**Kick-off memo: humanoid upper body for training cells**

A supplier of teaching and teleoperation cells wants a human-shaped upper body without legs, to build into its own cells. It has a turning waist, two five-axis arms with parallel grippers, and a two-axis head that gives a remote operator a stereo view. Students will program it, operators will steer it from afar, and it will do light pick-and-place. Plan for 1,000 a year.

**Fitting in.** It stands on a post or at a bench's edge, on M6 holes in a 20 mm grid. The foot may take 160 mm square. With its arms hanging it must pass a 420 mm opening. Without grippers and mounting plate it may weigh 11 kg, so that one person can lift it in.

**Work.** Each hand carries 2 kg with the arm stretched, at least 450 mm from the shoulder. It takes parts up to 80 mm wide and presses with up to 120 N a jaw. The waist turns 130° either way. To keep up with an operator, the shoulders need 900°/s and the elbows 1,500°/s unloaded. Students also teach it by hand, so a powered arm must yield to a light push. No cable may hang outside.

**Supply and stop.** The cell gives 36 V and 500 W, and a stop button with two separate contacts. After a stop the arms may sink but not drop. A later version carries a battery: keep a bay for a pack of 100 × 55 × 40 mm, reached from the side.

**Surroundings.** Indoors, dry, 10 to 35 °C, eight hours a day.

**Money and means.** Aim for a works cost of 6,000 euros. We are a precision machine shop that builds drives. Any mould we pay for may have one slide at most, and assembly and repair are by hand with ordinary keys.

---

**What 2 kg at arm's length asks of the joints**

1. **Load case.** From the shoulder's roll axis to the grip I lay out 105 + 86 + 114 + 72 + 125.5 = 502.5 mm. The pitch axis lies 24 mm higher, so the load asks 2 × 9.81 × 0.527 = 10.3 N m there. I estimate 6 N m more for the arm itself, about 16 N m in all. The elbow needs 2 × 9.81 × 0.312 = 6.1 N m, and about 8 N m with forearm and gripper.

2. **A drive on every axis.** Motors in the torso with tendons would lighten the arms. But 8 N m on a pulley of 25 mm radius is 320 N of pull, led through three moving joints. I put a geared drive on each axis instead. Fifteen bought servos would leave at most 400 euros each and nothing for the rest, so we build our own: one pattern in three sizes. Five large ones serve waist, shoulder pitch and roll. Six medium ones serve upper-arm yaw, elbow and forearm roll. Four small ones serve head and grippers.

3. **A ratio that can be pushed back.** One planetary stage of 5.67:1 would need a motor of 16 / (5.67 × 0.9) = 3.1 N m continuously. A 100:1 strain wave gear would need 15,000 rpm for 900°/s, and resists the student's hand. Two stages give 5.67² = 32.1:1. At 90 % efficiency:
   - large: 0.75 N m becomes 21.7 N m rated, and 2.1 becomes 60.7 peak
   - medium: 12.1 N m rated, 34.7 peak
   - small, at 18.1:1: 1.6 N m rated, 4.6 peak

4. **One bearing against tilt.** Two spaced ball bearings would lengthen every arm drive. A single crossed roller bearing, 30 × 46 × 8 mm in the large size, takes tilt and thrust. Cap and backing ring clamp its outer ring and a hub collar its inner one, each with a 0.02 mm nip. The bearing's width must therefore be held within 0.01 mm. That alone doesn't secure the nip: with both steps the outer ring can lose 0.01 + 2 × 0.012 = 0.034 mm, and the collar alone can be 0.025 mm short. Before release these tolerances must be narrowed, or backing rings and collars ground to fit.

**Shoulders through a 420 mm opening**

5. **Pitch drives inside the torso.** They reach 58.6 mm behind their seats. Hung outside the flanks they would add 2 × 58.6 × cos 15° = 113 mm to a width of 365 mm. The roll drive lies fore and aft between the upper arm's two cheeks.

6. **A sheet frame with milled seats.** A milled torso box would cost far more machine time. Two laser-cut 5052 plates, 1.9 mm thick and 72 mm apart, hold milled seats for the drives. At the roll drive's peak each plate takes 30.4 N m on two dowels 30 mm apart, so 1.0 kN a dowel, or 1,010 / (4 × 1.9) = 133 MPa in the hole. The screws only clamp. Bent channels tie the plates together. The left flank stays open for the battery, so the sloping shear web stands on the right.

**Arms that are both skin and structure**

7. **Half casting, half cover.** Milling upper arm and forearm from blocks wastes most of each block, 1,000 times a hand. Instead one half of each is an A356 gravity casting that carries the load, and the other a PC-ABS cover. The upper arm's wall is 3 mm, and 6 mm in the neck where only the front half is left. The elbow link is cast round a sand core, because it is closed all round.

8. **The shoulder bracket is milled from 7075.** Its cup has only 1.25 mm of wall between the roll drive and the cover, too little to cast.

**Hands, head and foot**

9. **Rack and pinion jaws.** A crank linkage would change its force with the opening. One pinion of 8 mm pitch radius drives both racks: 2 × 120 × 0.008 = 1.92 N m. The opening is 90 mm. Size 9 rail guides keep the hand slim. At a fingertip they see 120 × 0.081 = 9.7 N m, and with half of 2 kg on the lower jaw (120 + 9.8) × 0.081 = 10.5 N m. A carriage 30.8 mm long has a static rating of 10.7 N m, which a brisk lift passes, so I take the one of 39.9 mm, rated at 18.6 N m. It makes the racks 9 mm longer, but the hand no wider across them.

10. **Head.** The nod drive sits in the collar, with an idler bearing on the other side of the neck, and the turning drive sits in the head. Nodded 36°, about 0.9 kg at 108 mm asks 0.56 N m. The cameras are 60 mm apart, close to an operator's eyes.

11. **Foot.** The outer bench screws lie at ±60 mm on a 145 mm plate; a row at ±80 mm would not fit 160 mm. Hanging straight, the fingertips come about 313 mm below the plate, so post or bench edge must leave that free.

**Cables inside, and a stop without brakes**

12. **Hollow drives.** A thin tube through the waist, shoulder-pitch, upper-arm yaw, forearm-roll and head-turning drives takes the cable. Shoulder roll and elbow are passed by a cable that bends over the axis. A lug in each joint drive stops it just beyond its range (waist ±155°), so no cable winds up. The grippers stop on their jaws.

13. **Two stop loops.** Two motor switches in series each follow one contact of the button. Ten arm brakes would break the mass limit. The boards of arms and waist short their windings when supply fails, which slows the sinking.

**How the pieces are made**

- Drive housings, rear covers, caps and output carriers: turned aluminium, finished on the mill. Rotor sleeves: turned and broached 7075.
- Pedestal, wrist flange and gripper barrel: turned 6061, then drilled.
- Suns and planets: hobbed 16MnCr5, case-hardened. Ring gears and middle carriers: broached 42CrMo4.
- Frame plates, channels and head carrier: laser-cut 5052, bent where needed.
- Base plate, drive seats, idler post, neck yoke and gripper frame: milled 6061.
- Covers and shells: moulded PC-ABS, split so that each mould opens straight; only the chest has a slide. Other holes across the pull are drilled.
- Fingers: die-cast A380. Racks: milled C45 with hardened teeth.
- Bought: motor parts, bearings, encoder magnets, planet bushes and pins, rail guides, computers, cameras, fan, speakers, connectors and screws.

**Order of assembly and service**

1. Close each motor, stand the drive output up, mesh the planets in sight, then fit the output. Teach its zero on the stop; the small drives find theirs at switch-on.
2. Screw the torso drives to their seats and build the frame round them.
3. Fit boards, pedestal and plate, then neck, shells and head.
4. Build each arm aside, threading the cable before each joint closes. The yaw screws go in through a hatch under the elbow, before the elbow drive is fitted.
5. Bolt on the shoulder brackets, then fit the roll drives and shoulder covers. Hang the arms on the roll drives and close the upper arms.

For service, arm drives come out once covers and taped discs are off and the next link is unbolted; the yaw drive needs the elbow drive out first. A shoulder-pitch drive also needs the roll drive, the shells and a frame plate off.

**Check against the brief**

- Foot and grid: met, 145 mm square.
- Width with arms hanging: met, 365 mm.
- Mass: estimated 10.9 kg, to be weighed; almost no margin. With grippers and plate it is about 12.7 kg.
- Reach: met, 502 mm against at least 450.
- 2 kg: drive torque suffices, about 16 of 21.7 N m at the shoulder and 8 of 12.1 at the elbow. The bearings' tilt ratings and the motors' heat are to be tested.
- Part width: met, 90 mm for parts of 80.
- Grip force: 120 N is met for short grips, at 1.92 of 4.6 N m peak, and missed for long ones. Continuously the drive holds 1.63 / 0.016 = 102 N a jaw. The spring named under Stop must add the missing 18 N. The guides bear 120 N at the fingertips: even when 2 kg is lifted at 1 g, the lower jaw's sees (120 + 19.6) × 0.081 = 11.3 N m, against 18.6 N m static rating.
- Waist: met, ±150° where ±130° is asked.
- Speed: the windings allow 1,121°/s and 1,906°/s; to be tested.
- Yielding to the hand: to be tested.
- Cables: met, none hangs outside; at the elbow one crosses a narrow open seam.
- Supply: to be tested. The robot is laid out for 36 V × 14 A = 504 W and could draw 25 A for a moment, so the computer holds the drives' sum to 420 W. The 12 V converter takes up to 12 × 5 / 0.9 = 67 W more, which makes 487 of the cell's 500 W.
- Stop: two loops, met. Sinking at an estimated 70°/s is to be tested. Keeping hold of a part is missed: head and jaws go limp, so it can fall and hurt someone. Before release each gripper needs a spring that closes its jaws without power, strong enough for 2 kg but weak enough to free a trapped finger. Its force has to be worked out and tested, and the drive must open against it.
- Battery bay: missed as it stands. Between the shelves there are 110 × 63 × 46 mm, but the closed panel's latches reach 25 mm into that length and the supply cable crosses it. The battery version needs shorter latches and another cable route. Both have to be worked out: the cable needs a bend of 14.4 mm radius, and between waist drive and lower shelf only 9.5 mm is free.
- Surroundings: indoor use suits the open joint seams; heat at 35 °C and eight hours' daily duty are to be tested.
- One slide a mould, ordinary keys: met.
- Works cost: not costed; parts, labour and moulds have to be priced against the 6,000 euros before release. The common drive pattern, sheet frame and cast arms serve it.

Three changes named above are not yet in the model: it has no closing springs in the grippers, its battery bay still has the long latches and the supply cable across it, and its tolerances are still too wide to secure the bearings' nip.

design.py (build123d, millimetres) builds the pieces and their assembly, and ends with product, the parts list, where each made piece names the folder of its shop programs. Its other words: bodies: what moves as one, the first standing still; joins: how the copies of a body hold; joints: a tree, each at 0 in the pose drawn; stops: copies that meet at the end of a range; couples: gears, screws, belts and cables; cables: drawn only; order: each copy with the way it comes from, and how far; show: about six seconds of the product at work; stands: false if it is held, hung or bolted down; mounted: what a wall, door or bench holds; yearly: how many are made in a year; spec: the ratings, loads, sizes and flows of such a product; turn: leaves its place by turning; drives: what moves each axis; tools: tool points with their payload; tolerances: datums, sizes and fits that matter, by piece. Part 1 of 4:

FILE: design.py
"""Dual-arm humanoid upper body on a bench plate: waist, two 5-axis arms with parallel grippers, 2-axis head."""

import math
from bisect import bisect
from functools import cache
from itertools import accumulate
from types import SimpleNamespace as Sizes

from build123d import *


# ---------------------------------------------------------------- axes and pose
SHOULDER_ROOT = (93, 0, 229.5)  # where the pitch axis leaves the torso
SHOULDER_TILT = 15
ROLL_OUT, ROLL_DOWN = 40, 24  # the roll axis, along and below the pitch axis
YAW_OUT, UPPER_ARM = 4, 105  # the yaw axis and its seam, from the roll axis
ELBOW_AHEAD, ELBOW_DOWN = 16, 86
WRIST_DOWN, FOREARM, WRIST = 12, 114, 72  # forearm axis under the elbow; elbow to seam; seam to flange
NECK_Y, NECK_Z = 6, 282
BENCH = 83.9  # the plate is bolted to a stand this far above the lower fingertips; all other heights count from the plate
POSE = Sizes(roll=7.5, yaw=4.3, elbow=12.5, wrist=7.5, jaw=22.5)
RANGE = Sizes(waist=(-150, 150), pitch=(-180, 120), roll=(-13, 142), yaw=(-110, 110), elbow=(-56, 125), wrist=(-110, 110), nod=(-36, 36), turn=(-115, 115), jaw=(0, 45))

# ---------------------------------------------------------------- shop sizes
LEFT, RIGHT = 1, -1
SHELL, CAST_WALL, STOCK = 2.2, 3, 1.1
DRAFT = 1.5
LEAD_IN, HUB_LEAD_IN = 0.4, 0.3
CLEAR = {2: 2.4, 2.2: 2.5, 2.9: 3.3, 2.5: 2.9, 3: 3.4, 4: 4.5, 6: 6.6}
PITCH = {2: 0.4, 2.5: 0.45, 3: 0.5, 4: 0.7}
SMALL_CUTTER, LARGE_CUTTER = 3.5, 6.6  # radii in milled corners
FAR = 600
ON_FLOOR = (Align.CENTER, Align.CENTER, Align.MIN)


def sin(angle):
    return math.sin(math.radians(angle))


def cos(angle):
    return math.cos(math.radians(angle))


def tan(angle):
    return math.tan(math.radians(angle))


def polar(r, angle):
    return r * cos(angle), r * sin(angle)


def arm_frames(side):
    """The links' frames as posed; side is 1 for the left arm and -1 for the right."""
    shoulder = Pos(side * SHOULDER_ROOT[0], *SHOULDER_ROOT[1:]) * Rot(Y=-side * SHOULDER_TILT)
    upper = shoulder * Pos(side * ROLL_OUT, 0, -ROLL_DOWN) * Rot(Y=side * (SHOULDER_TILT - POSE.roll))
    elbow = upper * Pos(side * YAW_OUT, 0, -UPPER_ARM) * Rot(Z=side * POSE.yaw)
    fore = elbow * Pos(0, -ELBOW_AHEAD, -ELBOW_DOWN) * Rot(X=POSE.elbow)
    wrist = fore * Pos(0, -FOREARM, -WRIST_DOWN) * Rot(Y=side * POSE.wrist)
    return Sizes(shoulder=shoulder, upper=upper, elbow=elbow, fore=fore, wrist=wrist, hand=wrist * Pos(0, -WRIST, 0) * Rot(X=90))


# ---------------------------------------------------------------- lofted skins
def even(rows, count):
    """Rows at even steps, on curves that pass through the given ones and never overshoot them."""
    steps = [math.hypot(b[0] - a[0], max(abs(v - u) for u, v in zip(a[1:3], b[1:3]))) for a, b in zip(rows, rows[1:])]
    rates = [[(v - u) / h for u, v in zip(a, b)] for a, b, h in zip(rows, rows[1:], steps)]
    slopes = [rates[0], *([2 * p * q / (p + q) if p * q > 0 else 0 for p, q in zip(a, b)] for a, b in zip(rates, rates[1:])), rates[-1]]
    run, out = [0, *accumulate(steps)], []
    for i in range(count):
        s = i * run[-1] / (count - 1)
        k = min(bisect(run, s), len(steps)) - 1
        t, h = (s - run[k]) / steps[k], steps[k]
        out.append([(1 + 2 * t) * (1 - t) ** 2 * a + t * (1 - t) ** 2 * h * p + t * t * (3 - 2 * t) * b + t * t * (t - 1) * h * q for a, b, p, q in zip(rows[k], rows[k + 1], slopes[k], slopes[k + 1])])
    return out


def spaced(fine, count):
    """Points along a fine polyline, closer together where it bends."""
    ways = [math.atan2(b[1] - a[1], b[0] - a[0]) for a, b in zip(fine, fine[1:])]
    turns = [0, *(abs(math.remainder(b - a, math.tau)) for a, b in zip(ways, ways[1:]))]
    lengths = [math.dist(a, b) for a, b in zip(fine, fine[1:])]
    run = [0, *accumulate(step / sum(lengths) + turn / 12 for step, turn in zip(lengths, turns))]
    spots = [(bisect(run, s := run[-1] * k / count) - 1, s) for k in range(1, count)]
    return [fine[0], *(tuple(a + (b - a) * (s - run[i]) / (run[i + 1] - run[i]) for a, b in zip(fine[i], fine[i + 1])) for i, s in spots), fine[-1]]


def arch(low, high, rise, across, up, up_high=None):
    """Half a section, from low to high and rise tall. Fullness across and up: 2 is an ellipse, 4 nearly square."""
    mid, half = (low + high) / 2, (high - low) / 2
    fine = [(mid - math.copysign(half, 90 - a) * abs(cos(a)) ** (2 / across), rise * abs(sin(a)) ** (2 / (up_high if up_high and a > 90 else up))) for a in range(1, 180)]
    return spaced([(low, 0), *fine, (high, 0)], 20)


def between(rows, s):
    """The value at s on straight lines through rows (s, value); it is level beyond their ends."""
    k = min(max(bisect(rows, (s,)), 1), len(rows) - 1)
    (s0, v0), (s1, v1) = rows[k - 1:k + 1]
    return v0 + (v1 - v0) * min(max((s - s0) / (s1 - s0), 0), 1)


def skin(sections, place, wall=0, creases=()):
    """Half a body, lofted through sections (s, [(u, h), ...]); place turns s, u, h into a point, and h = 0 is the parting.
    It leans in from the parting by DRAFT and runs on past it; wall gives the room inside, as one thickness or as rows (s, thickness)."""
    grid = [[Vector(s, u, h) for u, h in points] for s, points in sections]
    outward = math.copysign(1, grid[-1][0].X - grid[0][0].X)
    wires = []
    for i, row in enumerate(grid):
        before, after, top, moved = grid[max(i - 1, 0)], grid[min(i + 1, len(grid) - 1)], max(p.Z for p in row), []
        thick = between(wall, row[0].X) if isinstance(wall, tuple) else wall
        for j, p in enumerate(row):
            along = row[j + 1] - row[j - 1] if 0 < j < len(row) - 1 else Vector(0, 0, 1 if j == 0 else -1)
            normal = (after[j] - before[j]).cross(along).normalized() * outward
            moved.append(p - normal * (thick + tan(DRAFT) * p.Z * (1 - p.Z / top) ** 2))
        moved = [moved[0] * 2 - moved[1], *moved, moved[-1] * 2 - moved[-2]]
        if i in (0, len(grid) - 1):
            moved = [Vector(moved[1].X, p.Y, p.Z) for p in moved]
        points = [Vector(place(*p)) for p in moved]
        cuts = [0, *(k + 1 for k in creases), len(points) - 1]
        runs = [Edge.make_spline(points[a:b + 1], parameters=list(range(b - a + 1))) for a, b in zip(cuts, cuts[1:])]
        wires.append(Wire([*runs, Edge.make_line(points[-1], points[0])]))
    return Solid.make_loft(wires)


def barrel(centre, radius, rise, up, way):
    """Rows that close a limb round a joint's axis."""
    return [(centre + way * radius * sin(a), -radius * cos(a), radius * cos(a), rise * (1 - sin(a) ** up) ** (1 / up), 2 + (up - 2) * cos(a) ** 2, up) for a in (15, 30, 45, 60, 72, 80)]


def slab(plane, start, end):
    """All that lies between two offsets of a plane."""
    return prism(plane, oblong(-FAR, FAR, -FAR, FAR), start, end)


def outline(points, ease=0):
    """A closed polygon; ease rounds each corner over that length, or over two fifths of a short side."""
    if not ease:
        return Wire.make_polygon(points)
    corners = [Vector(p) for p in points]
    bends = [[b + (a - b) * min(ease / (a - b).length, 0.4), b, b + (c - b) * min(ease / (c - b).length, 0.4)] for a, b, c in zip(corners[-1:] + corners, corners, corners[1:] + corners[:1])]
    return Wire([edge for bend, following in zip(bends, bends[1:] + bends[:1]) for edge in (Edge.make_bezier(*bend), Edge.make_line(bend[2], following[0]))])


def inset(points, by):
    """A polygon with every side moved inward."""
    turn = math.copysign(1, sum(a[0] * b[1] - a[1] * b[0] for a, b in zip(points, [*points[1:], points[0]])))
    corners, moved = [Vector(p) for p in points], []
    for a, b, c in zip(corners[-1:] + corners, corners, corners[1:] + corners[:1]):
        first, second = (Vector(0, 0, turn).cross(side).normalized() for side in (b - a, c - b))
        moved.append(tuple(b + (first + second) * (by / (1 + first.dot(second))))[:2])
    return moved


def stroke(points, width):
    """The polygon of a narrow band along a line."""
    ends = [Vector(points[0]) * 2 - Vector(points[1]), *map(Vector, points), Vector(points[-1]) * 2 - Vector(points[-2])]
    sides = [Vector(0, 0, 1).cross((b - a).normalized() + (c - b).normalized()).normalized() * (width / 2) for a, b, c in zip(ends, ends[1:], ends[2:])]
    return [tuple(p + n)[:2] for p, n in zip(ends[1:], sides)] + [tuple(p - n)[:2] for p, n in zip(ends[1:], sides)][::-1]


def prism(plane, points, start, end, ease=0, taper=0):
    """A polygon on a plane, drawn out from one offset to another; it has its size at offset 0 and tapers from there toward the end."""
    if not taper:
        return Solid.extrude(Face(plane.offset(start) * outline(points, ease)), plane.z_dir * (end - start))
    return Solid.make_loft([plane.offset(h) * outline(inset(points, math.copysign(1, end - start) * h * tan(taper)), ease) for h in (start, end)], ruled=True)


def oblong(u0, u1, v0, v1):
    return [(u0, v0), (u1, v0), (u1, v1), (u0, v1)]


def block(x0, x1, y0, y1, z0, z1):
    return prism(Plane.XY, oblong(x0, x1, y0, y1), z0, z1)


def rod(start, end, d, end_d=None):
    """A cylinder or cone from one point to another."""
    way = Vector(end) - Vector(start)
    plane = Plane(start, z_dir=way)
    return Solid.make_cone(d / 2, end_d / 2, way.length, plane) if end_d else Solid.make_cylinder(d / 2, way.length, plane)


def both_sides(points):
    """A symmetric outline from its right half."""
    return [*points, *((-x, z) for x, z in reversed(points) if x)]


FRONT = Plane.XZ  # sketches in x and z; offsets run toward the front
SIDE = Plane.YZ  # sketches in y and z; offsets run toward +x


def milled(sketch, radius):
    """A sketch with the radius that the cutter leaves in each inside corner of its outline."""
    face = sketch.faces()[0]
    corners = [v for v in face.outer_wire().vertices() if sum(face.is_inside(Vector(v) + Vector(polar(0.2, a))) for a in range(5, 360, 10)) > 19]
    return face.fillet_2d(radius, corners)


def score(body, line, wide, deep, way=-1, soft=False):
    """A V groove along a line in x and z, in a skin that faces forward (-1) or back (1); a soft one is a round hollow that fades out at both ends."""
    points = [tuple(a + (b - a) * k / count for a, b in zip(start, end)) for start, end in zip(line, line[1:]) for count in [math.ceil(math.dist(start, end) / 5)] for k in range(count)] + [line[-1]]
    sides, sections = stroke(points, wide), []
    for k, ((x, z), *edges) in enumerate(zip(points, sides, sides[::-1])):
        on, normal = max(body.find_intersection_points(Axis((x, -FAR, z), (0, 1, 0))), key=lambda hit: way * hit[0].Y)
        sunk = Vector(0, -way * deep / abs(normal.Y), 0)
        mouth = [Vector(u, on.Y - ((u - x) * normal.X + (v - z) * normal.Z) / normal.Y, v) for u, v in edges]
        if soft:
            root = on + sunk * (1.2 * sin(180 * k / (len(points) - 1)) - 0.2)
            first, last = (root + (p - on) * 1.4 - sunk * 2 for p in mouth)
            sections.append(Wire([Edge.make_three_point_arc(first, root, last), Edge.make_line(last, first)]))
        else:
            sections.append(Wire.make_polygon([on + sunk, *(on + sunk + (p - on - sunk) * 1.8 for p in mouth)]))
    return Solid.make_loft(sections, ruled=not soft)


def moulding(form):
    """A shell is its outside less its room, as far as the parting, with what stands out past the parting."""
    with BuildPart() as shell:
        add(form.outside)
        if form.room:
            add(form.room, mode=Mode.SUBTRACT)
        add(slab(form.parting, -FAR, 0), mode=Mode.SUBTRACT)
        if getattr(form, "beyond", None):
            add(form.beyond)
    return shell.part


def sided(part, side):
    return part if side == LEFT else Part([part.mirror(Plane.YZ)])


def along(foot, pull, start, end, d, taper=0.0):
    """A pin or boss along the pull; it has its diameter at the start and widens by the taper."""
    a, b = (Vector(foot) + Vector(pull) * h for h in (start, end))
    return rod(a, b, d, d + 2 * abs(end - start) * tan(taper) if taper else None)


def sunk_screw(foot, pull, d, head, reach=60):
    """For a screw that goes in from outside: the boss that lands on foot, the well for the head, and the hole."""
    return Sizes(boss=along(foot, pull, 0, reach, head + 3.8, 0.7), well=along(foot, pull, SHELL, reach + 20, head + 0.6, 0.7), hole=along(foot, pull, -1, SHELL + 1, CLEAR[d]))


def screw_boss(foot, pull, d, depth, reach=60):
    """For a tapping screw: the boss and its cored pilot hole."""
    return Sizes(boss=along(foot, pull, 0, reach, 2 * d + 0.2, 0.6), hole=along(foot, pull, -1, depth, 0.8 * d, -0.5))


# Torso rows: z, half width, front; the bib's edge x, y; the flank's corner x, y and how tight it is; back, and its fullness.
TORSO_FLOOR = 40
TORSO_ROWS = [
    (36, 43, -55, 21, -52, 42, -36, 1.6, 50, 3.2),
    (47, 51, -61, 24, -58, 50, -41, 1.8, 53, 3.2),
    (60, 59, -64, 24, -60.5, 58, -42, 2.1, 56, 3.3),
    (83, 72, -66, 24, -63, 71, -42, 2.6, 60, 3.6),
    (105, 80.5, -66, 25, -64, 79.5, -42, 3.2, 64, 3.8),
    (142, 86, -66, 30, -63.5, 85, -41, 3.6, 68, 4),
    (172, 88, -67, 38, -63.5, 87, -41, 3.3, 70, 4),
    (183, 91, -67, 40, -63.2, 90, -40.5, 2.7, 70, 3.9),
    (195, 103, -66.5, 41.5, -62.4, 102, -39, 2, 70, 3.2),
    (208, 104, -65, 42, -61, 103, -41.5, 2.2, 69, 3.1),
    (230, 100, -61, 40, -57, 99, -44.5, 2.5, 66, 3.2),
    (248, 96, -55, 36, -52, 95, -42, 2, 62, 3),
    (260, 92, -48, 32, -45.5, 91, -37, 1.5, 57, 2.7),
    (268, 84, -44, 26, -42, 83.5, -32, 1, 54, 2.2),
    (272, 70, -42, 22, -40, 69.5, -31, 1, 52, 2.2),
    (279, 63, -40, 20, -38, 62.5, -30, 1, 50, 2.2),
    (294, 53, -34, 16, -32.5, 52.5, -27, 0.9, 46, 2.2),
    (305, 42.5, -31, 13, -29.5, 42, -24, 0.8, 43, 2.1),
    (318, 36.5, -28, 11, -26.5, 36, -21, 0.78, 41, 2.1),
    (336, 32, -26, 10, -24.5, 31.5, -18.5, 0.75, 38, 2),
    (346, 31, -25, 10, -23.5, 30.5, -17.5, 0.75, 37, 2),
]


@cache
def torso_skin(way, wall=0):
    """The front (-1) or back (1) of torso and neck."""
    sections = []
    for z, half, front, bib_x, bib_y, corner_x, corner_y, tight, back, full in even(TORSO_ROWS, 56):
        front, bib_y, corner_y = (NECK_Y - y for y in (front, bib_y, corner_y))
        weights = [((1 - t) ** 2, 2 * tight * t * (1 - t), t * t) for t in (k / 100 for k in range(101))]
        flank = spaced([((a * bib_x + b * corner_x + c * half) / (a + b + c), (a * bib_y + b * corner_y) / (a + b + c)) for a, b, c in weights], 11)
        chest = [*((-x, h) for x, h in flank[::-1]), *((bib_x * t, front + (bib_y - front) * t * t) for t in (-0.6, -0.2, 0.2, 0.6)), *flank]
        sections.append((z, chest if way < 0 else arch(-half, half, back - NECK_Y, full, full)))
    return skin(sections, lambda s, u, h: (u, NECK_Y + way * h, s), wall, (11, 16) if way < 0 else ())


# Head rows: z, half width, front, back; the face's fullness across and fore and aft.
HEAD_PARTING = -2
HEAD_ROWS = [
    (304, 24, -56, 24, 2.6, 2.6),
    (313, 28, -66.6, 28, 2.6, 2.6),
    (326, 34, -68.6, 35, 2.2, 2.5),
    (342, 39.3, -71.6, 41.5, 1.9, 2.7),
    (360, 48.5, -74.5, 50, 1.55, 2.5),
    (376, 55, -74, 60, 1.6, 2.4),
    (394, 58.5, -73, 66, 2.1, 2.3),
    (412, 61, -71, 69, 2.3, 2.3),
    (428, 59.5, -69, 67, 2.3, 2.3),
    (440, 55.5, -65, 62, 2.25, 2.25),
    (452, 47.5, -57, 53, 2.15, 2.15),
    (462, 37.5, -45, 41, 2.1, 2.1),
    (470, 24, -29, 25, 2, 2),
    (474, 12, -16, 12, 2, 2),
    (475.3, 3, -5.5, 1.5, 2, 2),
]


@cache
def head_skin(way, wall=0):
    sections = [(z, arch(-half, half, HEAD_PARTING - front, across, up) if way < 0 else arch(-half, half, back - HEAD_PARTING, 2.1, 2.1)) for z, half, front, back, across, up in even(HEAD_ROWS, 30)]
    return skin(sections, lambda s, u, h: (u, HEAD_PARTING + way * h, s), wall)


# Upper arm rows: z from the roll axis, inboard, outboard, depth to front and back, fullness across and fore and aft.
CHEEK_R, CHEEK_Y, CHEEK_SWELL = 38.5, 45, 4.5  # the rear cheek is fuller, round the roll drive
UPPER_ROWS = [
    (-111, -32, 40, 36, 2, 2.1),
    (-97, -33.5, 41.5, 38.5, 2.05, 2.15),
    (-72, -33.5, 42, 42, 2.1, 2.3),
    (-46, -31.5, 41.5, 43.5, 2.1, 2.5),
    (-30, -31, 41, 44.5, 2.4, 3),
    (-15, -36, 39.5, CHEEK_Y, 3.4, 3.7),
    (0, -CHEEK_R, CHEEK_R, CHEEK_Y, 4, 4),
]


@cache
def upper_skin(way, wall=0):
    swell = lambda z: (way > 0) * min(max(z / 60 + 1.4, 0), 1)
    rows = [(z, x0, x1, depth + swell(z) * CHEEK_SWELL, across + swell(z) / 2, up + swell(z)) for z, x0, x1, depth, across, up in UPPER_ROWS]
    return skin([(z, arch(*row)) for z, *row in even(rows + barrel(0, CHEEK_R, rows[-1][3], rows[-1][5], 1), 28)], lambda s, u, h: (u, way * h, s), wall)


# Elbow link rows: z from the yaw seam, front, back, half width, fullness fore and aft and across.
ELBOW_ROWS = [
    (2, -36.5, 36.5, 36.5, 2, 2),
    (-10, -34, 36, 35, 2, 2),
    (-27, -28.5, 34, 29.5, 2.3, 2.3),
    (-41, -25, 33.5, 25.5, 2.8, 2.8),
    (-51, -26, 34, 24, 3, 3.4),
    (-58, -32, 34, 23.6, 3.2, 4),
    (-66, -41.5, 32, 23.4, 3.4, 4),
    (-77, -43, 25, 23.2, 3.4, 4),
    (-89, -40, 13, 23, 3, 4),
]
ELBOW_FLARE = (-43, -60, 0.22)  # between these heights the inboard side swells by this share, and blends into the drum


@cache
def elbow_skin(way, wall=0):
    start, end, share = ELBOW_FLARE
    swell = lambda z, h: 1 + (way < 0) * share * sin(90 * min(max((z - start) / (end - start), 0), 1)) ** 2 * min(max(h - 14, 0) / 9, 1)
    return skin([(z, arch(*row)) for z, *row in even(ELBOW_ROWS, 22)], lambda s, u, h: (way * h * swell(s, h + wall), u, s), wall)


# Forearm rows: y from the elbow, underside, top, half width, fullness up and down, across below and across above.
ELBOW_CHEEK_R, ELBOW_CHEEK_X = 35.5, 40.5
FOREARM_ROWS = [
    (-120, -47, 22.5, 34.3, 2, 2.2, 1.85),
    (-104, -48, 23.5, 35.5, 2, 2.3, 1.85),
    (-86, -48.5, 24.5, 36.5, 2, 2.4, 1.9),
    (-66, -48, 24, 37.5, 2.1, 2.5, 2),
    (-48, -46.5, 16.5, 38.5, 2.4, 2.7, 2.6),
    (-36, -44.5, 12.5, 39, 2.8, 3, 3.6),
    (-25, -42, 25, 39.5, 3.2, 3.4, 4),
    (-13, -38.5, 33, ELBOW_CHEEK_X, 3.7, 3.8, 4),
    (0, -ELBOW_CHEEK_R, ELBOW_CHEEK_R, ELBOW_CHEEK_X, 4, 4, 4),
    *((*row, row[-1]) for row in barrel(0, ELBOW_CHEEK_R, ELBOW_CHEEK_X, 4, 1)),
]


@cache
def forearm_skin(way, wall=0):
    return skin([(y, arch(*row)) for y, *row in even(FOREARM_ROWS, 36)], lambda s, u, h: (way * h, s, u), wall)


# Wrist cone rows: y from the forearm's seam, otherwise as for the forearm.
CONE_ROWS = [(5, -35.5, 35, 35, 2, 2.2, 1.8), (-26, -32.5, 32, 32, 2, 2.15, 1.8), (-50, -30, 29, 29, 2, 2.1, 1.9), (-78, -27, 26, 26.5, 2, 2, 2)]


@cache
def cone_skin(way, wall=0):
    return skin([(y, arch(*row)) for y, *row in even(CONE_ROWS, 7)], lambda s, u, h: (way * h, s, u), wall)


# Shoulder horn rows: along the pitch axis, underside, top, depth to front and back, fullness up and down and fore and aft.
ROOT_R, DRUM_R, DRUM_Y = 39, 37.5, 26
HORN_ROWS = [
    (-3, -ROOT_R, ROOT_R + 1.5, ROOT_R + 1, 2, 2),
    (6, -38, 37, 36, 2.6, 2.7),
    (18, -38, 31.5, 29, 3.8, 4.5),
    (32, -38, 24, 25.6, 6, 7),
    (46, -38, 16, 25.2, 7, 8),
    (60, -38, 7, 25, 7, 8),
]
HORN_CREASE, HORN_PROUD = 14, 0.05  # the point of each section at which top and side meet in a crease, and its share of the section's size by which that stands out


@cache
def horn_skin(way, wall=0):
    swell = lambda k, x: 1 + HORN_PROUD * min(0.3 + x / 14, 1) * max(1 - abs(k - HORN_CREASE) / 4, 0) ** 2
    sections = [(x, [(u * swell(k, x), min(h * swell(k, x), row[2])) for k, (u, h) in enumerate(arch(*row))]) for x, *row in even(HORN_ROWS, 10)]
    return skin(sections, lambda s, u, h: (s, way * h, u - (u + 10) / 30 * h * tan(1.2)), wall, (HORN_CREASE,))


# ---------------------------------------------------------------- joint drives
# Three sizes of one pattern: a frameless motor turns two planetary stages in one ring gear. z = 0 is the mounting face, +z the output.
NOSE, BEARING_FRONT, OUTPUT_FACE, PILOT = 7.5, 5.5, 9, 1.2
LINK_FACE = OUTPUT_FACE - PILOT
CAP_SINK, PARTITION, FLOAT, WASHER_T = (4.2, 1.8), 1.2, 0.15, 0.3
NIP = 0.02  # backing ring and hub collar stand so far proud, so that the screws clamp both rings of the output bearing
WIDTH_BAND, STEP_BAND, COLLAR_BAND = 0.01, 0.012, 0.025  # plus or minus, on what sets that nip in the arm drives: the bearing's width, each face of the steps beside its rings, each face of the collar
HUB_ZONE, SEAT_ZONE = 0.02, 0.04  # the position of a carrier's hub and dowel, and of the dowels between a shoulder seat and the frame plates
STOP_LUG, STOP_PLAY, STOP_RELIEF = 20, 0.3, 2.5  # the carrier's lug in degrees; the room round it; the cutter's run-out at its root
BOARD_HOLE, BOARD_T, BOARD_ROOM = 13, 1.2, 2.3
PHASES = ((1, 1), (-1, 1), (-1, -1))  # the quarters in which the windings' three pins plug into the board
COVER_T, COVER_POCKET, COVER_RIM, LEDGE = 4, 2.4, 1.2, 2.3  # the ledges begin so far inside the board's screws
SPIGOT_D, SPIGOT_ROOT, SPIGOT_BORE, MAGNET_ROOM = 10, 12.5, 6.6, 9.8
PRESS, SLIP, BACKLASH, TUBE_PLAY = 0.06, 0.04, 0.02, 0.03  # the ring gear is knurled too, so that it holds when the housing is hot
PIN_PRESS, PIN_PLAY, PIN_LEAD = 0.02, 0.02, (0.22, 0.8)  # the hole that holds a dowel, the one that it finds, and its 15 degree lead
AXLE_UNDER, AXLE_HOLE, BUSH_OVER = 0.015, 0.03, 0.02  # planets: f7 pins in tight holes; the bush's bore and its outside over an H7 bore
SEAT_PRESS, SPIGOT_PRESS = 0.012, 0.008  # bearing seats: N7 bores, k5 shafts
TOOTH_END, STUB = 0.3, 0.3  # the chamfer that leads teeth into mesh; the tips of a sun's spline, in modules
CLINCH = Sizes(shank=4.2, deep=0.9, body=6.3, high=1.5)  # self-clinching nut M3
OUTPUT_RING, TUBE_END = (9, -2, 2), -3  # the output encoder's magnet on the cable tube, level with its sensor, and the tube's end, from the housing's rear face
CABLE_WAY = (5.5, 2.2, 20)  # groove along the housing: wide, deep, long
CORNERS, PLANETS = (45, 135, 225, 315), (0, 120, 240)
HUB_DOWEL, CASE_DOWEL, CASE_DOWEL_Z = 90, 270, -9  # one dowel clocks the link on the hub, one the housing on its seat
MOUNT_TAP, TACK_TAP = 8, 5.2
EFFICIENCY, SUPPLY_VOLTS = 0.9, 36


def drive_size(**given):
    """A drive's sizes, with the levels along its axis that follow from them."""
    s = Sizes(**given)
    s.stage = 1 + s.ring_teeth / s.sun_teeth
    s.orbit = s.module * (s.sun_teeth + s.planet_teeth) / 2
    s.nose_d = s.bearing_od + 4
    s.mount_r = (s.od + s.ring_od) / 4
    s.cover_r = s.od / 2 - 1.9
    s.disc_r = s.orbit + s.pin / 2 + 0.9
    s.sun_length = s.face + s.plate + 0.2
    s.bearing_back = BEARING_FRONT - s.bearing_width
    s.cap_back = s.bearing_back - s.step
    s.front = s.bearing_back - 3 * s.step
    s.carrier_back = s.bearing_back - 0.4 - s.disc
    s.plate_front = s.carrier_back - s.face - 2 * FLOAT - WASHER_T
    s.plate_back = s.plate_front - s.plate
    s.floor = s.plate_back - s.face - 2 * FLOAT - WASHER_T
    s.stack_front = s.floor - PARTITION - 0.8 - s.coil
    s.stack_back = s.stack_front - s.stack
    s.back = s.stack_back - s.coil - BOARD_ROOM - BOARD_T
    s.rotor_bearings = (s.stack_front + s.stack_back) / 2 + s.rotor_bearing[1]
    s.code_back = s.back + BOARD_T + s.code_gap
    s.board_d = s.stator - 3
    s.sun_bore = round(s.tube[0] + 0.44, 1)
    s.sun_root = s.module * (s.sun_teeth - 2.5)
    return s


# In the arm drives the rotor's sensor gets 80 mT from its own magnet and under 7 from the output's; the output's sensor gets 23 to 63 mT from its own and 0.5 from the rotor's.
# The small drive is too narrow for two: it counts its rotor's turns, and finds its zero on its stop when it is switched on.
ARM_DRIVE = dict(slots=18, poles=20, sun_teeth=18, planet_teeth=33, ring_teeth=84, bearing="crossed roller bearing", bearing_width=8, step=1, rotor_bearing=(19, 5), mount=3, case_dowel=3, dowel_out=4,
                 code_ring=(26, 34, 2.5), code_gap=1.8, rotor_sensor=17.5, output_sensor=8.8, plug_slot=18.4, plug_from=10.5, plug_r=19.5, phase_pin=(2, 3))
LARGE = drive_size(**ARM_DRIVE, name="Large", od=67, stator=60, stack=15, coil=4.5, gap_d=43, gap=0.6, rotor_bore=33, torque=0.75, peak=2.1, rpm=6000, grams=(172, 73),
                   module=0.6, face=6, ring_od=56, plate=3.8, disc=5.2, lug_r=21, pin=5, bush=(7, 5), pin_lengths=(11.5, 9.5), pin_sunk=5.6, tube=(6, 5.5),
                   hub=30, bearing_od=46, bearing_grams=(30, 22), mounts=(0, 60, 120, 180, 240, 300), tacks=(30, 210), bolt=4, bolt_r=10.5, dowel=(5, 10), board_screws=49.5, phase=polar(25.5, 50))
MEDIUM = drive_size(**ARM_DRIVE, name="Medium", od=57, stator=50, stack=14, coil=4, gap_d=35, gap=0.6, rotor_bore=26, torque=0.42, peak=1.2, rpm=10200, grams=(112, 49),
                    module=0.5, face=5, ring_od=46.5, plate=2.8, disc=4.8, lug_r=18, pin=4, bush=(5.5, 4), pin_lengths=(10, 7.5), pin_sunk=4.8, tube=(4.76, 4.36),
                    hub=25, bearing_od=41, bearing_grams=(29, 21), mounts=CORNERS, tacks=(0, 180), bolt=3, bolt_r=8.75, dowel=(4, 10), board_screws=39.5, phase=polar(20.5, 50))
SMALL = drive_size(name="Small", od=47, stator=40, stack=8, coil=3.6, gap_d=25.5, gap=0.4, rotor_bore=17, slots=12, poles=14, torque=0.1, peak=0.28, rpm=5000, grams=(59, 22),
                   module=0.4, sun_teeth=24, planet_teeth=27, ring_teeth=78, face=3.5, ring_od=36, plate=2.3, disc=2.6, lug_r=14.2, pin=3, bush=(4.5, 3), pin_lengths=(6, 5.5), pin_sunk=2.6, tube=(6, 5.5),
                   bearing="double-row ball bearing", hub=20, bearing_od=32, bearing_width=10, step=0.6, bearing_grams=(16, 10), rotor_bearing=(15, 4), mount=2.5, mounts=CORNERS, tacks=(0, 180), case_dowel=2.5,
                   bolt=2.5, bolt_r=7, dowel=(2.5, 8), dowel_out=2.4, code_ring=(17, 24, 2), code_gap=1.9, rotor_sensor=12.5, output_sensor=None, board_screws=32, plug_slot=14, plug_from=9, plug_r=15.8, phase=(9.6, 13), phase_pin=(1, 1.8))
SIZES = (LARGE, MEDIUM, SMALL)
# How far each kind of backing ring lets the output turn either way before its stop, so that no cable can be wound up and no link is driven into its neighbour's cover; a gripper stops on its jaws.
# Each drive's zero is taught on this stop before it is built in, and the two dowels hand it on to the links.
TRAVEL = {"Large": 155, "Roll": 78, "Medium": 115, "Elbow": 91, "Nod": 38, "Turn": 120, "Grip": None}


def section(corners):
    """The sketch that a turned piece is revolved from. Corners are (r, z); a third number chamfers one, or rounds it if negative."""
    runs = []
    for k, (r, z, *edge) in enumerate(corners):
        here = Vector(r, z)
        runs.append([here + (Vector(other[:2]) - here).normalized() * abs(edge[0]) for other in (corners[k - 1], corners[(k + 1) % len(corners)])] if edge else [here])
    edges = []
    for corner, run, following in zip(corners, runs, runs[1:] + runs[:1]):
        if len(run) > 1:
            edges.append(Edge.make_tangent_arc(run[0], Vector(corner[:2]) - run[0], run[1]) if corner[2] < 0 else Edge.make_line(*run))
        if (run[-1] - following[0]).length > 1e-6:
            edges.append(Edge.make_line(run[-1], following[0]))
    return Plane.XZ * Face(Wire(edges))


def ring_section(bore, od, low, high, edge=0):
    return [(r, z, edge) if edge else (r, z) for r, z in ((bore / 2, low), (od / 2, low), (od / 2, high), (bore / 2, high))]


def tap_drill_depth(size, depth):
    return depth + 3.5 * PITCH[size]


def tapped(size, depth):
    """A blind tapped hole, down from z = 0."""
    core, floor = (size - PITCH[size]) / 2, tap_drill_depth(size, depth)
    return Solid.revolve(section([(0, 0), (size / 2, 0), (size / 2, -depth), (core, -depth), (core, -floor), (0, -floor - core * tan(20))]), 360, Axis.Z)


def ring_of(radius, angles, z=0, turned=False):
    """Places on a circle; turned ones look down."""
    return [Pos(*polar(radius, a), z) * Rot(X=180 * turned) for a in angles]


def tooth_outline(module, teeth, tip, root, thin):
    """Corners and mid-flank points of involute teeth, seven a tooth; tip and root in modules from the pitch circle."""
    pitch_r = module * teeth / 2
    base, radii = pitch_r * cos(20), (pitch_r - root * module, pitch_r, pitch_r + tip * module)

    def half(r):
        angle = math.acos(min(base / r, 1))
        return 90 / teeth + math.degrees(tan(20) - math.radians(20) - math.tan(angle) + angle - thin / 2 / pitch_r)

    return [[*(polar(r, at - half(r)) for r in radii), polar(radii[2], at), *(polar(r, at + half(r)) for r in radii[::-1])] for at in (360 * k / teeth for k in range(teeth))]


def gear(module, teeth, tip=1, root=1.25, thin=BACKLASH):
    """The sketch of a spur gear with a tooth on +x."""
    outline, edges = tooth_outline(module, teeth, tip, root, thin), []
    for tooth, following in zip(outline, outline[1:] + outline[:1]):
        edges += [Edge.make_three_point_arc(*tooth[:3]), Edge.make_line(tooth[2], tooth[4]), Edge.make_three_point_arc(*tooth[4:]), Edge.make_line(tooth[6], following[0])]
    return Face(Wire(edges))


def ring_teeth(s):
    return dict(module=s.module, teeth=s.ring_teeth, tip=1.25, root=0.85, thin=-BACKLASH)


def sun_spline(s):
    """The sun's own teeth, turned down to a shoulder, are the spline that drives it; retaining compound fills the play in rotor and carrier."""
    return dict(module=s.module, teeth=s.sun_teeth, tip=STUB + 0.05 / s.module, root=0.6, thin=BACKLASH - 0.08)


def rotor_nose(s):
    return s.module * (s.sun_teeth + 2) + 3.6


def housing_grooves(s):
    """Cooling grooves, as far as the mounting screws allow: both flanks and the root's diameter, which is smaller round the ring gear."""
    lows = [s.back + 7 + 5 * k for k in range(int((s.front - s.back - 16) // 5))]
    return [(low, low + 3, s.od - (7 if low > s.floor - PARTITION else 3.6)) for low in lows]


def housing_profile(s):
    r, seat, stator, coils, hole = s.od / 2, s.ring_od / 2, s.stator / 2 + 0.025, s.stator / 2 - 0.8, rotor_nose(s) / 2 + 0.25
    ribs = [corner for low, high, root in housing_grooves(s) for corner in ((r, low), (root / 2, low), (root / 2, high), (r, high))]
    return [(stator, s.back, LEAD_IN), (r, s.back, 0.3), *ribs, (r, s.front, 0.3), (seat, s.front, 0.3), (seat, s.floor), (hole, s.floor), (hole, s.floor - PARTITION), (coils, s.floor - PARTITION), (coils, s.stack_front), (stator, s.stack_front)]


def make_housing(s):
    with BuildPart() as housing:
        revolve(section(housing_profile(s)), Axis.Z)
        with Locations(*ring_of(s.mount_r, s.mounts, s.front)):
            add(tapped(s.mount, MOUNT_TAP), mode=Mode.SUBTRACT)
        with Locations(*ring_of(s.mount_r, s.tacks, s.front), *ring_of(s.cover_r, CORNERS, s.back, turned=True)):
            add(tapped(2, TACK_TAP), mode=Mode.SUBTRACT)
        with Locations(*ring_of(s.mount_r, [CASE_DOWEL], s.front)):
            Hole((s.case_dowel - PIN_PRESS) / 2, s.front - CASE_DOWEL_Z)
        with BuildSketch(Plane.XZ.offset(CABLE_WAY[1] - s.od / 2)):
            with Locations((0, s.back)):
                SlotOverall(2 * CABLE_WAY[2], CABLE_WAY[0], rotation=90)
        extrude(amount=-2 * CABLE_WAY[1], mode=Mode.SUBTRACT)
    return housing.part


def flange_holes(s):
    """The holes that cap and backing ring share, as diameter and angles: mounting screws, the two screws that keep the drive shut, the dowel."""
    return (CLEAR[s.mount], s.mounts), (CLEAR[2], s.tacks), (s.case_dowel + PIN_PLAY, [CASE_DOWEL])


def cap_profile(s):
    """Its lip takes the whole face of the bearing's outer ring."""
    seat, lip, nose = (s.bearing_od - SEAT_PRESS) / 2, (s.hub + s.bearing_od) / 4 + 0.5, (s.nose_d - SLIP) / 2
    return [(seat, s.cap_back, 0.3), (s.od / 2, s.cap_back, 0.3), (s.od / 2, 0, 0.3), (nose, 0), (nose, NOSE, LEAD_IN), (lip, NOSE, 0.3), (lip, BEARING_FRONT), (seat, BEARING_FRONT)]


def make_bearing_cap(s):
    with BuildPart() as cap:
        revolve(section(cap_profile(s)), Axis.Z)
        for d, angles in flange_holes(s):
            with Locations(*ring_of(s.mount_r, angles)):
                Hole(d / 2)
        with Locations(*ring_of(s.mount_r, s.tacks)):
            Hole(CAP_SINK[0] / 2, CAP_SINK[1])
    return cap.part


def sector(radius, start, end):
    """The sketch of a circle's sector."""
    arc = Edge.make_three_point_arc(*(polar(radius, a) for a in (start, (start + end) / 2, end)))
    return Face(Wire([Edge.make_line((0, 0), arc @ 0), arc, Edge.make_line(arc @ 1, (0, 0))]))


def backing_profile(s, travel):
    """Its rim presses the bearing's outer ring into the cap; its spigot centres both in the housing."""
    rear, flange, rim, spigot, room = s.carrier_back + STOP_PLAY, s.cap_back - NIP, (s.bearing_od - 2 * SLIP) / 2, (s.ring_od - SLIP) / 2, s.lug_r + STOP_PLAY + 0.05
    bore = [(room, s.bearing_back - 0.4), (s.disc_r + STOP_PLAY, s.bearing_back - 0.4), (s.disc_r + STOP_PLAY, rear)] if travel else [(room, rear)]
    return [(spigot, rear, 0.3), (spigot, s.front), (s.od / 2, s.front), (s.od / 2, flange, 0.3), (rim, flange), (rim, s.bearing_back, 0.2), (room, s.bearing_back), *bore]


def stop_room(s, travel):
    """The sector in which the carrier's lug moves: its radius, and the angles at which the stop's two flanks stand."""
    return s.lug_r + STOP_PLAY, 180 - travel - STOP_LUG / 2, 180 + travel + STOP_LUG / 2


def make_backing_ring(s, travel):
    with BuildPart() as ring:
        revolve(section(backing_profile(s, travel)), Axis.Z)
        if travel:
            extrude(sector(*stop_room(s, travel)), FAR, dir=(0, 0, -1), mode=Mode.SUBTRACT)
        for d, angles in flange_holes(s):
            with Locations(*ring_of(s.mount_r, angles)):
                Hole(d / 2)
    return ring.part


def collar_profile(s):
    """The link's screws clamp it on the bearing's inner ring."""
    return ring_section(s.hub + 1.5 * SLIP, s.hub + 4, BEARING_FRONT, LINK_FACE + NIP, 0.2)


def make_hub_collar(s):
    with BuildPart() as collar:
        revolve(section(collar_profile(s)), Axis.Z)
    return collar.part


def carrier_profile(s):
    hub, bore = (s.hub + SEAT_PRESS) / 2, (s.tube[0] + TUBE_PLAY) / 2
    return [(bore, s.carrier_back, 0.3), (s.lug_r, s.carrier_back), (s.lug_r, s.bearing_back - 0.4), (hub + 1.8, s.bearing_back - 0.4), (hub + 1.8, s.bearing_back), (hub, s.bearing_back), (hub, OUTPUT_FACE, 0.3), (bore, OUTPUT_FACE, 1)]


def carrier_rim(s):
    """The sketch of the carrier's disc with its stop lug."""
    flanks = (180 - STOP_LUG / 2, 180 + STOP_LUG / 2)
    with BuildSketch() as rim:
        Circle(s.disc_r)
        add(sector(s.lug_r + 1, *flanks))
        with Locations(*(Rot(Z=flank) * Pos(s.disc_r, side * STOP_RELIEF / 2) for flank, side in zip(flanks, (-1, 1)))):
            Circle(STOP_RELIEF / 2, mode=Mode.SUBTRACT)
    return rim.sketch


def dowel_sunk(s):
    return s.dowel[1] - s.dowel_out


def make_output_carrier(s):
    """Pins and dowel are pressed down to their holes' floors."""
    with BuildPart() as carrier:
        revolve(section(carrier_profile(s)), Axis.Z)
        extrude(carrier_rim(s), FAR, both=True, mode=Mode.INTERSECT)
        with Locations(*ring_of(s.orbit, PLANETS, s.carrier_back)):
            Cylinder((s.pin - AXLE_HOLE) / 2, s.pin_sunk, align=ON_FLOOR, mode=Mode.SUBTRACT)
        with Locations(*ring_of(s.bolt_r, CORNERS, OUTPUT_FACE)):
            add(tapped(s.bolt, 2 * s.bolt + 1), mode=Mode.SUBTRACT)
        with Locations(*ring_of(s.bolt_r, [HUB_DOWEL], OUTPUT_FACE - dowel_sunk(s))):
            Cylinder((s.dowel[0] - PIN_PRESS) / 2, dowel_sunk(s), align=ON_FLOOR, mode=Mode.SUBTRACT)
    return carrier.part


def washer_circles(s):
    """The thrust washer's outside, and its holes as diameter and centre."""
    return 2 * s.orbit + s.bush[0] + 5, [(rotor_nose(s) + 0.5, (0, 0)), *((s.pin + 0.3, polar(s.orbit, a)) for a in PLANETS)]


def make_thrust_washer(s):
    """The planets run against one on the housing's floor and one on the output carrier, and against the steel middle carrier between them."""
    outside, holes = washer_circles(s)
    with BuildPart() as washer:
        Cylinder(outside / 2, WASHER_T, align=ON_FLOOR)
        for d, centre in holes:
            with Locations(centre):
                Hole(d / 2)
    return washer.part


def make_ring_gear(s):
    with BuildPart() as ring:
        revolve(section(ring_section(0, s.ring_od + PRESS, s.floor, s.carrier_back)), Axis.Z)
        chamfer(ring.edges().filter_by(GeomType.CIRCLE), 0.3)
        extrude(gear(**ring_teeth(s)), -FAR, dir=(0, 0, 1), mode=Mode.SUBTRACT)
    return ring.part


def gear_blank(module, teeth, length, bore):
    tip = module * (teeth + 2) / 2
    return [(bore / 2, 0), (tip, 0, TOOTH_END), (tip, length, TOOTH_END), (bore / 2, length)]


def sun_blank(s):
    bore, (tip, *_), *front = gear_blank(s.module, s.sun_teeth, s.sun_length, s.sun_bore)
    stub = s.module * (s.sun_teeth / 2 + STUB)
    return [bore, (stub, 0, TOOTH_END), (stub, s.plate), (tip, s.plate), *front]


def toothed(blank, module, teeth, thin=BACKLASH):
    """A turned blank with its teeth cut."""
    with BuildPart() as wheel:
        revolve(section(blank), Axis.Z)
        extrude(gear(module, teeth, tip=1.1, thin=thin), FAR, both=True, mode=Mode.INTERSECT)
    return wheel.part


def make_sun(s):
    return toothed(sun_blank(s), s.module, s.sun_teeth)


def make_planet(s):
    return toothed(gear_blank(s.module, s.planet_teeth, s.face, s.bush[0]), s.module, s.planet_teeth)


def make_middle_carrier(s):
    """Its pins are pressed in flush, down to the press's table."""
    with BuildPart() as plate:
        with BuildSketch():
            RegularPolygon(s.orbit, 3)
            offset(amount=s.disc_r - s.orbit)
        extrude(amount=s.plate)
        with PolarLocations(s.orbit, 3):
            Hole((s.pin - AXLE_HOLE) / 2)
        extrude(gear(**sun_spline(s)), s.plate, mode=Mode.SUBTRACT)
    return plate.part


def rotor_profile(s):
    sleeve, seat, ring, nose = (s.rotor_bore - 0.03) / 2, (s.rotor_bearing[0] - SEAT_PRESS) / 2, (s.code_ring[0] - 0.03) / 2, rotor_nose(s) / 2
    front, wall, bore, shoulder = s.floor - PARTITION - 1.2, s.floor - PARTITION - 2.8, s.sun_root / 2, s.code_back + s.code_ring[2]
    step = [(ring, shoulder), (sleeve, shoulder, 0.3)] if ring < sleeve else []
    return [(seat, s.code_back, 0.3), (ring, s.code_back, 0.2), *step, (sleeve, s.stack_front + 2), (sleeve + 1, s.stack_front + 2), (sleeve + 1, front), (nose, front), (nose, s.floor + 0.1, 0.3),
            (bore, s.floor + 0.1), (bore, wall), (seat - 1, wall), (seat - 1, s.rotor_bearings), (seat, s.rotor_bearings)]


def make_rotor_sleeve(s):
    with BuildPart() as sleeve:
        revolve(section(rotor_profile(s)), Axis.Z)
        extrude(Pos(Z=s.floor + 1) * gear(**sun_spline(s)), -PARTITION - 5, mode=Mode.SUBTRACT)
    return sleeve.part


def cover_profile(s):
    """z = 0 is the housing's rear face, on which the board lies too."""
    tip, bore, rim = s.rotor_bearings - s.back, SPIGOT_BORE / 2, (s.stator + 0.05 - SLIP) / 2
    seat, shoulder, root = (SPIGOT_D + SPIGOT_PRESS) / 2, tip - 2 * s.rotor_bearing[1], min(SPIGOT_ROOT, s.rotor_bearing[0] - 3.2) / 2
    return [(MAGNET_ROOM / 2, -COVER_T, LEAD_IN), (s.od / 2 - 4.2, -COVER_T, 0.3), (s.od / 2 - 4.2, -2), (s.od / 2, -2, 0.3), (s.od / 2, 0), (rim, 0), (rim, COVER_RIM, 0.3), (root, COVER_RIM),
            (root, shoulder), (seat, shoulder), (seat, tip, LEAD_IN), (bore, tip), (bore, 2.5), (MAGNET_ROOM / 2, 2.5)]


def cover_pocket(s):
    """The room under the board, between the two ledges that it is screwed to and that take its heat."""
    with BuildSketch() as pocket:
        Circle(s.board_d / 2 - 0.3)
        Rectangle(s.board_screws - 2 * LEDGE, FAR, mode=Mode.INTERSECT)
        fillet(pocket.vertices(), SMALL_CUTTER)
        Circle(SPIGOT_ROOT / 2, mode=Mode.SUBTRACT)
    return pocket.sketch


def make_rear_cover(s):
    with BuildPart() as cover:
        revolve(section(cover_profile(s)), Axis.Z)
        revolve(section(ring_section(SPIGOT_ROOT, s.board_d + 0.6, 0, COVER_RIM)), Axis.Z, mode=Mode.SUBTRACT)
        extrude(cover_pocket(s), -COVER_POCKET, mode=Mode.SUBTRACT)
        with BuildSketch():
            with PolarLocations(s.plug_from + 20, 2, start_angle=90):
                RectangleRounded(40, s.plug_slot, SMALL_CUTTER)
        extrude(amount=COVER_T, both=True, mode=Mode.SUBTRACT)
        with Locations(*ring_of(s.cover_r, CORNERS)):
            Hole(1.1)
        with Locations(*ring_of(s.board_screws / 2, (0, 180))):
            Hole(1)
    return cover.part


def make_cable_tube(s):
    return make_ring(s.tube[1], s.tube[0], s.back + TUBE_END, BEARING_FRONT)


def phase_places(s):
    return [(u * s.phase[0], v * s.phase[1]) for u, v in PHASES]


def socket_hole(s):
    return s.phase_pin[1] + 0.1


def make_driver_board(s):
    with BuildPart() as board:
        Cylinder(s.board_d / 2, BOARD_T, align=ON_FLOOR)
        Hole(BOARD_HOLE / 2)
        with PolarLocations(s.board_screws / 2, 2):
            Hole(1.1)
        with Locations(*phase_places(s)):
            Hole(socket_hole(s) / 2)
    return board.part


def drive_frame(origin, out, up, side=LEFT):
    """Where a drive sits in a link: its output points out, and its cable groove up."""
    origin, out, up = (Vector(side * x, y, z) for x, y, z in (origin, out, up))
    return Location(Plane(origin, x_dir=up.cross(out), z_dir=out))


def led_in(d, low, mouth, high, edge):
    """A bore from low to high, with a lead-in where it starts in a face at mouth."""
    return Solid.revolve(section([(0, low), (d / 2 + edge, low), (d / 2 + edge, mouth), (d / 2, mouth + edge), (d / 2, high), (0, high)]), 360, Axis.Z)


def seat_cuts(s, thickness, sunk=0, faced=False):
    """What is machined where a drive's housing is screwed on: pilot bore, screw holes and dowel hole, and in a casting both faces."""
    holes = [*((p, CLEAR[s.mount]) for p in ring_of(s.mount_r, s.mounts)), *((p, s.case_dowel + PIN_PLAY) for p in ring_of(s.mount_r, [CASE_DOWEL]))]
    cuts = [led_in(s.nose_d, -3, 0, thickness + 3, LEAD_IN), *(p * rod((0, 0, 0), (0, 0, thickness + 3), d) for p, d in holes)]
    cuts += [p * rod((0, 0, 0), (0, 0, sunk + 1), SCREW_HEADS["ISO4762"][s.mount][0] + 0.5) for p in ring_of(s.mount_r, s.mounts, thickness - sunk) if sunk]
    return cuts + [rod((0, 0, z), (0, 0, z + 3), s.od + 1.6) for z in (-3, thickness) if faced]


def hub_cuts(s, thickness, bore):
    """What is machined where a link is bolted to a drive's output: pilot, the cable's bore, screw holes and dowel hole."""
    holes = [(Pos(), bore), *((p, CLEAR[s.bolt]) for p in ring_of(s.bolt_r, CORNERS)), *((p, s.dowel[0] + PIN_PLAY) for p in ring_of(s.bolt_r, [HUB_DOWEL]))]
    return [led_in(s.hub + SLIP, LINK_FACE - 1, LINK_FACE, OUTPUT_FACE, HUB_LEAD_IN), *(p * rod((0, 0, LINK_FACE), (0, 0, OUTPUT_FACE + thickness + 0.5), d) for p, d in holes)]


# ---------------------------------------------------------------- bought parts
def make_ring(bore, od, low, high, edge=0):
    with BuildPart() as ring:
        revolve(section(ring_section(bore, od, low, high, edge)), Axis.Z)
    return ring.part


def make_stator(s):
    with BuildPart() as stator:
        revolve(section(ring_section(s.gap_d, s.stator, s.stack_back, s.stack_front)), Axis.Z)
        with Locations((0, 0, s.stack_back)):
            with PolarLocations(s.gap_d / 2, s.slots):
                Box(2.4, 1.2, s.stack, align=ON_FLOOR, mode=Mode.SUBTRACT)
    return stator.part


def make_windings(s):
    inner, outer = s.gap_d / 2 + 1.3, s.stator / 2 - 1.7
    with BuildPart() as windings:
        for z, way in ((s.stack_front, 1), (s.stack_back, -1)):
            revolve(section([(inner, z), (outer, z), (outer, z + way * s.coil, 1.2), (inner, z + way * s.coil, 1.2)]), Axis.Z)
            with Locations((0, 0, z + way * s.coil)):
                with PolarLocations((inner + outer) / 2, s.slots):
                    Box(outer - inner + 2, 0.8, s.coil * 1.5, mode=Mode.SUBTRACT)
        with Locations(*((x, y, s.back - 1.6) for x, y in phase_places(s))):
            add(make_pin(s.phase_pin[0], BOARD_T + BOARD_ROOM + 3))
    return windings.part


def make_magnet_rotor(s):
    outer = s.gap_d / 2 - s.gap
    with BuildPart() as rotor:
        revolve(section(ring_section(s.rotor_bore, 2 * outer, s.stack_back - 2, s.stack_front + 2)), Axis.Z)
        with Locations((0, 0, s.stack_back - 2)):
            with PolarLocations(outer, s.poles):
                Box(outer - s.rotor_bore / 2, 0.5, s.stack + 4, align=ON_FLOOR, mode=Mode.SUBTRACT)
    return rotor.part

def make_race(bore, od, width, outer):
    """One ring of a bearing; the rolling elements are drawn as a ridge on the inner one."""
    p, h, c = (bore + od) / 4, min((od - bore) / 8, width / 4), width / 2
    side = p + 0.25 if outer else p - 0.25
    track = [(side, c + h), (side + h, c), (side, c - h)] if outer else [(side, c + h), (p, c + h), (p + h, c), (p, c - h), (side, c - h)]
    seat = (od if outer else bore) / 2
    with BuildPart() as race:
        revolve(section([(side, 0), (seat, 0, 0.2), (seat, width, 0.2), (side, width), *track]), Axis.Z)
    return race.part


def make_planet_bush(s):
    return make_ring(s.pin + BUSH_OVER, s.bush[0] + BUSH_OVER, 0, s.bush[1], 0.2)


def make_rotor_code_ring(s):
    return make_ring(*s.code_ring[:2], 0, s.code_ring[2])


def make_output_code_ring(s):
    return make_ring(s.tube[0] + TUBE_PLAY, *OUTPUT_RING)


def make_tube_mouth(s):
    """Keeps the cable off the tube's edge, and steadies the tube in the rear cover."""
    bore, seat, r = s.tube[1] / 2, (s.tube[0] + TUBE_PLAY) / 2, MAGNET_ROOM / 2 - 0.05
    with BuildPart() as mouth:
        revolve(section([(bore, -COVER_T, -0.9), (r, -COVER_T, 0.2), (r, OUTPUT_RING[1], 0.3), (seat, OUTPUT_RING[1]), (seat, TUBE_END), (bore, TUBE_END)]), Axis.Z)
    return mouth.part


def make_phase_socket(s):
    """Soldered into the board; its mouth leads the winding's pin in as the rear cover goes on."""
    pin, body = (d / 2 for d in s.phase_pin)
    with BuildPart() as socket:
        revolve(section([(pin, -2), (body, -2), (body, BOARD_T), (body + 0.35, BOARD_T), (body + 0.35, BOARD_T + 0.8), (pin, BOARD_T + 0.8, 0.5)]), Axis.Z)
    return socket.part


def make_cable_bush(hole, cable, length):
    return make_ring(cable + 0.1, hole - 0.1, 0, length, 0.3)


def make_clinch_nut():
    with BuildPart() as nut:
        revolve(section([(1.5, -CLINCH.deep), (CLINCH.shank / 2, -CLINCH.deep), (CLINCH.shank / 2, 0), (CLINCH.body / 2, 0), (CLINCH.body / 2, CLINCH.high), (1.5, CLINCH.high)]), Axis.Z)
    return nut.part


def make_pin(d, length):
    under, lead = PIN_LEAD
    with BuildPart() as pin:
        revolve(section([(0, 0), (d / 2 - under, 0), (d / 2, lead), (d / 2, length - lead), (d / 2 - under, length), (0, length)]), Axis.Z)
    return pin.part


SCREW_HEADS = {"ISO4762": {2: (3.8, 2, 1.5), 2.5: (4.5, 2.5, 2), 3: (5.5, 3, 2.5), 4: (7, 4, 3)},
               "ISO7380": {3: (5.7, 1.65, 2), 4: (7.6, 2.2, 2.5)}, "ISO7045": {2: (4, 1.6, 1.6)}, "TAPPING": {2.2: (4.2, 1.8, 1.6), 2.9: (5.5, 2.4, 2.2)}}


def make_screw(standard, d, length):
    head, high, key = SCREW_HEADS[standard][d]
    dome = [(head / 2, 0.15 * high), (0.45 * head, 0.42 * high), (0.35 * head, 0.76 * high), (key * 0.6, high)]
    crown = [(d / 2, 0), (head / 2, 0), *(dome if standard == "ISO7380" else [(head / 2, high, 0.1 * high if standard == "ISO4762" else 0.45 * high)])]
    point = [(d * 0.1, -length), (d / 2, d * 0.8 - length)] if standard == "TAPPING" else [(d / 2, -length, 0.12 * d)]
    with BuildPart() as screw:
        revolve(section([(0, -length), *point, *crown, (0, high)]), Axis.Z)
        with BuildSketch(Plane.XY.offset(high)):
            if standard in ("ISO4762", "ISO7380"):
                RegularPolygon(key / 2, 6, major_radius=False)
            else:
                Rectangle(key * 1.3, key * 0.3)
                Rectangle(key * 0.3, key * 1.3)
        extrude(amount=-0.55 * high, mode=Mode.SUBTRACT)
    return screw.part


# ---------------------------------------------------------------- base
PLATE, PLATE_T, PLATE_CORNER, BENCH_GRID, BENCH_ROW = 145, 12, 10, 20, 60  # M6 bench screws on a 20 mm grid
PLATE_POCKET, PLATE_POCKET_DEEP = 100, 6
INLET_SLOT, INLET_DEEP, INLET_X = 10.4, 8.5, 10  # a channel on each side: supply and stop loops
SUPPLY_SOCKET, STOP_SOCKET, INLET_FUSE, FUSE_Y = (10.2, 5.2, 13), (9.9, 4.8, 10), (6, 20), 28
PEDESTAL_D, PEDESTAL_TOP, PEDESTAL_FOOT, PEDESTAL_EDGE = 80, 27.5, 6, 4
PEDESTAL_SPIGOT, PEDESTAL_BORE, PEDESTAL_NECK, PEDESTAL_SCREWS = 50, 42, 50, 32
WAIST_RING_D, WAIST_Z = 66, 49.5
WAIST_SEAT = drive_frame((0, 0, WAIST_Z), (0, 0, -1), (1, 0, 0))
PEDESTAL_FLOOR = 6
FOOT_DOWEL, FOOT_DOWEL_SUNK = (4, 10), 6  # clocks the pedestal on the plate


def bench_holes():
    """Left and rear rows have every hole of the grid, front and right rows every other one."""
    steps = range(-BENCH_ROW, BENCH_ROW + 1, BENCH_GRID)
    return sorted({*((BENCH_ROW, v) for v in steps), *((v, BENCH_ROW) for v in steps), *((-BENCH_ROW, v) for v in steps[::2]), *((v, -BENCH_ROW) for v in steps[::2])})


def make_base_plate():
    with BuildPart() as plate:
        with BuildSketch():
            RectangleRounded(PLATE, PLATE, PLATE_CORNER)
        extrude(amount=PLATE_T)
        with BuildSketch():
            RectangleRounded(PLATE_POCKET, PLATE_POCKET, PLATE_CORNER)
        extrude(amount=PLATE_POCKET_DEEP, mode=Mode.SUBTRACT)
        with BuildSketch():
            with Locations((INLET_X, PLATE / 2), (-INLET_X, PLATE / 2)):
                SlotOverall(PLATE, INLET_SLOT, rotation=90)
        extrude(amount=INLET_DEEP, mode=Mode.SUBTRACT)
        add(Pos(Z=PLATE_T) * Rot(X=180) * led_in(PEDESTAL_SPIGOT, -1, 0, PLATE_T, LEAD_IN), mode=Mode.SUBTRACT)
        with Locations((PEDESTAL_SCREWS, 0)):
            Hole((FOOT_DOWEL[0] + PIN_PLAY) / 2)
        with Locations(*bench_holes()):
            Hole(CLEAR[6] / 2)
        with Locations(*ring_of(PEDESTAL_SCREWS, CORNERS)):
            Hole(CLEAR[4] / 2)
    return plate.part


def pedestal_profile():
    r, top, floor = PEDESTAL_D / 2, WAIST_Z - LINK_FACE, WAIST_Z - OUTPUT_FACE
    return [(PEDESTAL_BORE / 2, PLATE_T - 3, LEAD_IN), ((PEDESTAL_SPIGOT - SLIP) / 2, PLATE_T - 3, LEAD_IN), ((PEDESTAL_SPIGOT - SLIP) / 2, PLATE_T), (r + PEDESTAL_FOOT, PLATE_T), (r + PEDESTAL_FOOT, PLATE_T + 0.4),
            (r, PLATE_T + 0.4, -PEDESTAL_FOOT), (r, PEDESTAL_TOP, -PEDESTAL_EDGE), (PEDESTAL_NECK / 2, PEDESTAL_TOP), (PEDESTAL_NECK / 2, top, LEAD_IN), ((LARGE.hub + SLIP) / 2, top, 0.3), ((LARGE.hub + SLIP) / 2, floor),
            (5, floor), (5, floor - PEDESTAL_FLOOR, 1), (PEDESTAL_BORE / 2, floor - PEDESTAL_FLOOR)]


def make_pedestal():
    with BuildPart() as pedestal:
        revolve(section(pedestal_profile()), Axis.Z)
        add([WAIST_SEAT * cut for cut in hub_cuts(LARGE, PEDESTAL_FLOOR, 10)[2:]], mode=Mode.SUBTRACT)
        with Locations(*ring_of(PEDESTAL_SCREWS, CORNERS, PLATE_T, turned=True)):
            add(tapped(4, 9), mode=Mode.SUBTRACT)
        with Locations((PEDESTAL_SCREWS, 0, PLATE_T)):
            Cylinder((FOOT_DOWEL[0] - PIN_PRESS) / 2, FOOT_DOWEL_SUNK, align=ON_FLOOR, mode=Mode.SUBTRACT)
    return pedestal.part


@cache
def waist_ring_form():
    """A cup, open downward, that stands on the pedestal round its neck."""
    high = WAIST_Z - LINK_FACE - PEDESTAL_TOP
    outside = Solid.revolve(section([(0, -1), (WAIST_RING_D / 2, -1), (WAIST_RING_D / 2 - 0.3, high, 1), (0, high)]), 360, Axis.Z)
    room = Solid.revolve(section([(0, -2), (WAIST_RING_D / 2 - SHELL, -2), (WAIST_RING_D / 2 - SHELL - 0.3, high - SHELL), (PEDESTAL_NECK / 2 + 0.05, high - SHELL), (PEDESTAL_NECK / 2 + 0.05, high + 1), (0, high + 1)]), 360, Axis.Z)
    return Sizes(outside=outside, room=room, parting=Plane.XY)


def make_waist_ring():
    return moulding(waist_ring_form())


# ---------------------------------------------------------------- torso frame
FRAME_Y, FRAME_T = 36, 1.9
SEAT_T, SEAT_R, SEAT_EAR, SEAT_SCREWS, SEAT_TAP = 7, 35.5, (-17.5, 20.5), (-7, 7), 7.2
SEAT_DOWELS, SEAT_DOWEL, SEAT_DOWEL_SUNK = (-13.5, 16.5), (4, 10), 7.3  # two in each frame plate carry the arm's moment, 1 kN each at the roll drive's peak; the screws only clamp
WAIST_CORNER, WAIST_SCREWS, WAIST_TAP = 7, (-24, -8, 8, 24), 5.6
SHELF_T, SHELF_BEND, SHELF_FLANGE, FLANGE_NUT = 1.21, 1.5, 13, 7.8  # of all the channels between the frame plates; their clinch nuts' distance from the web
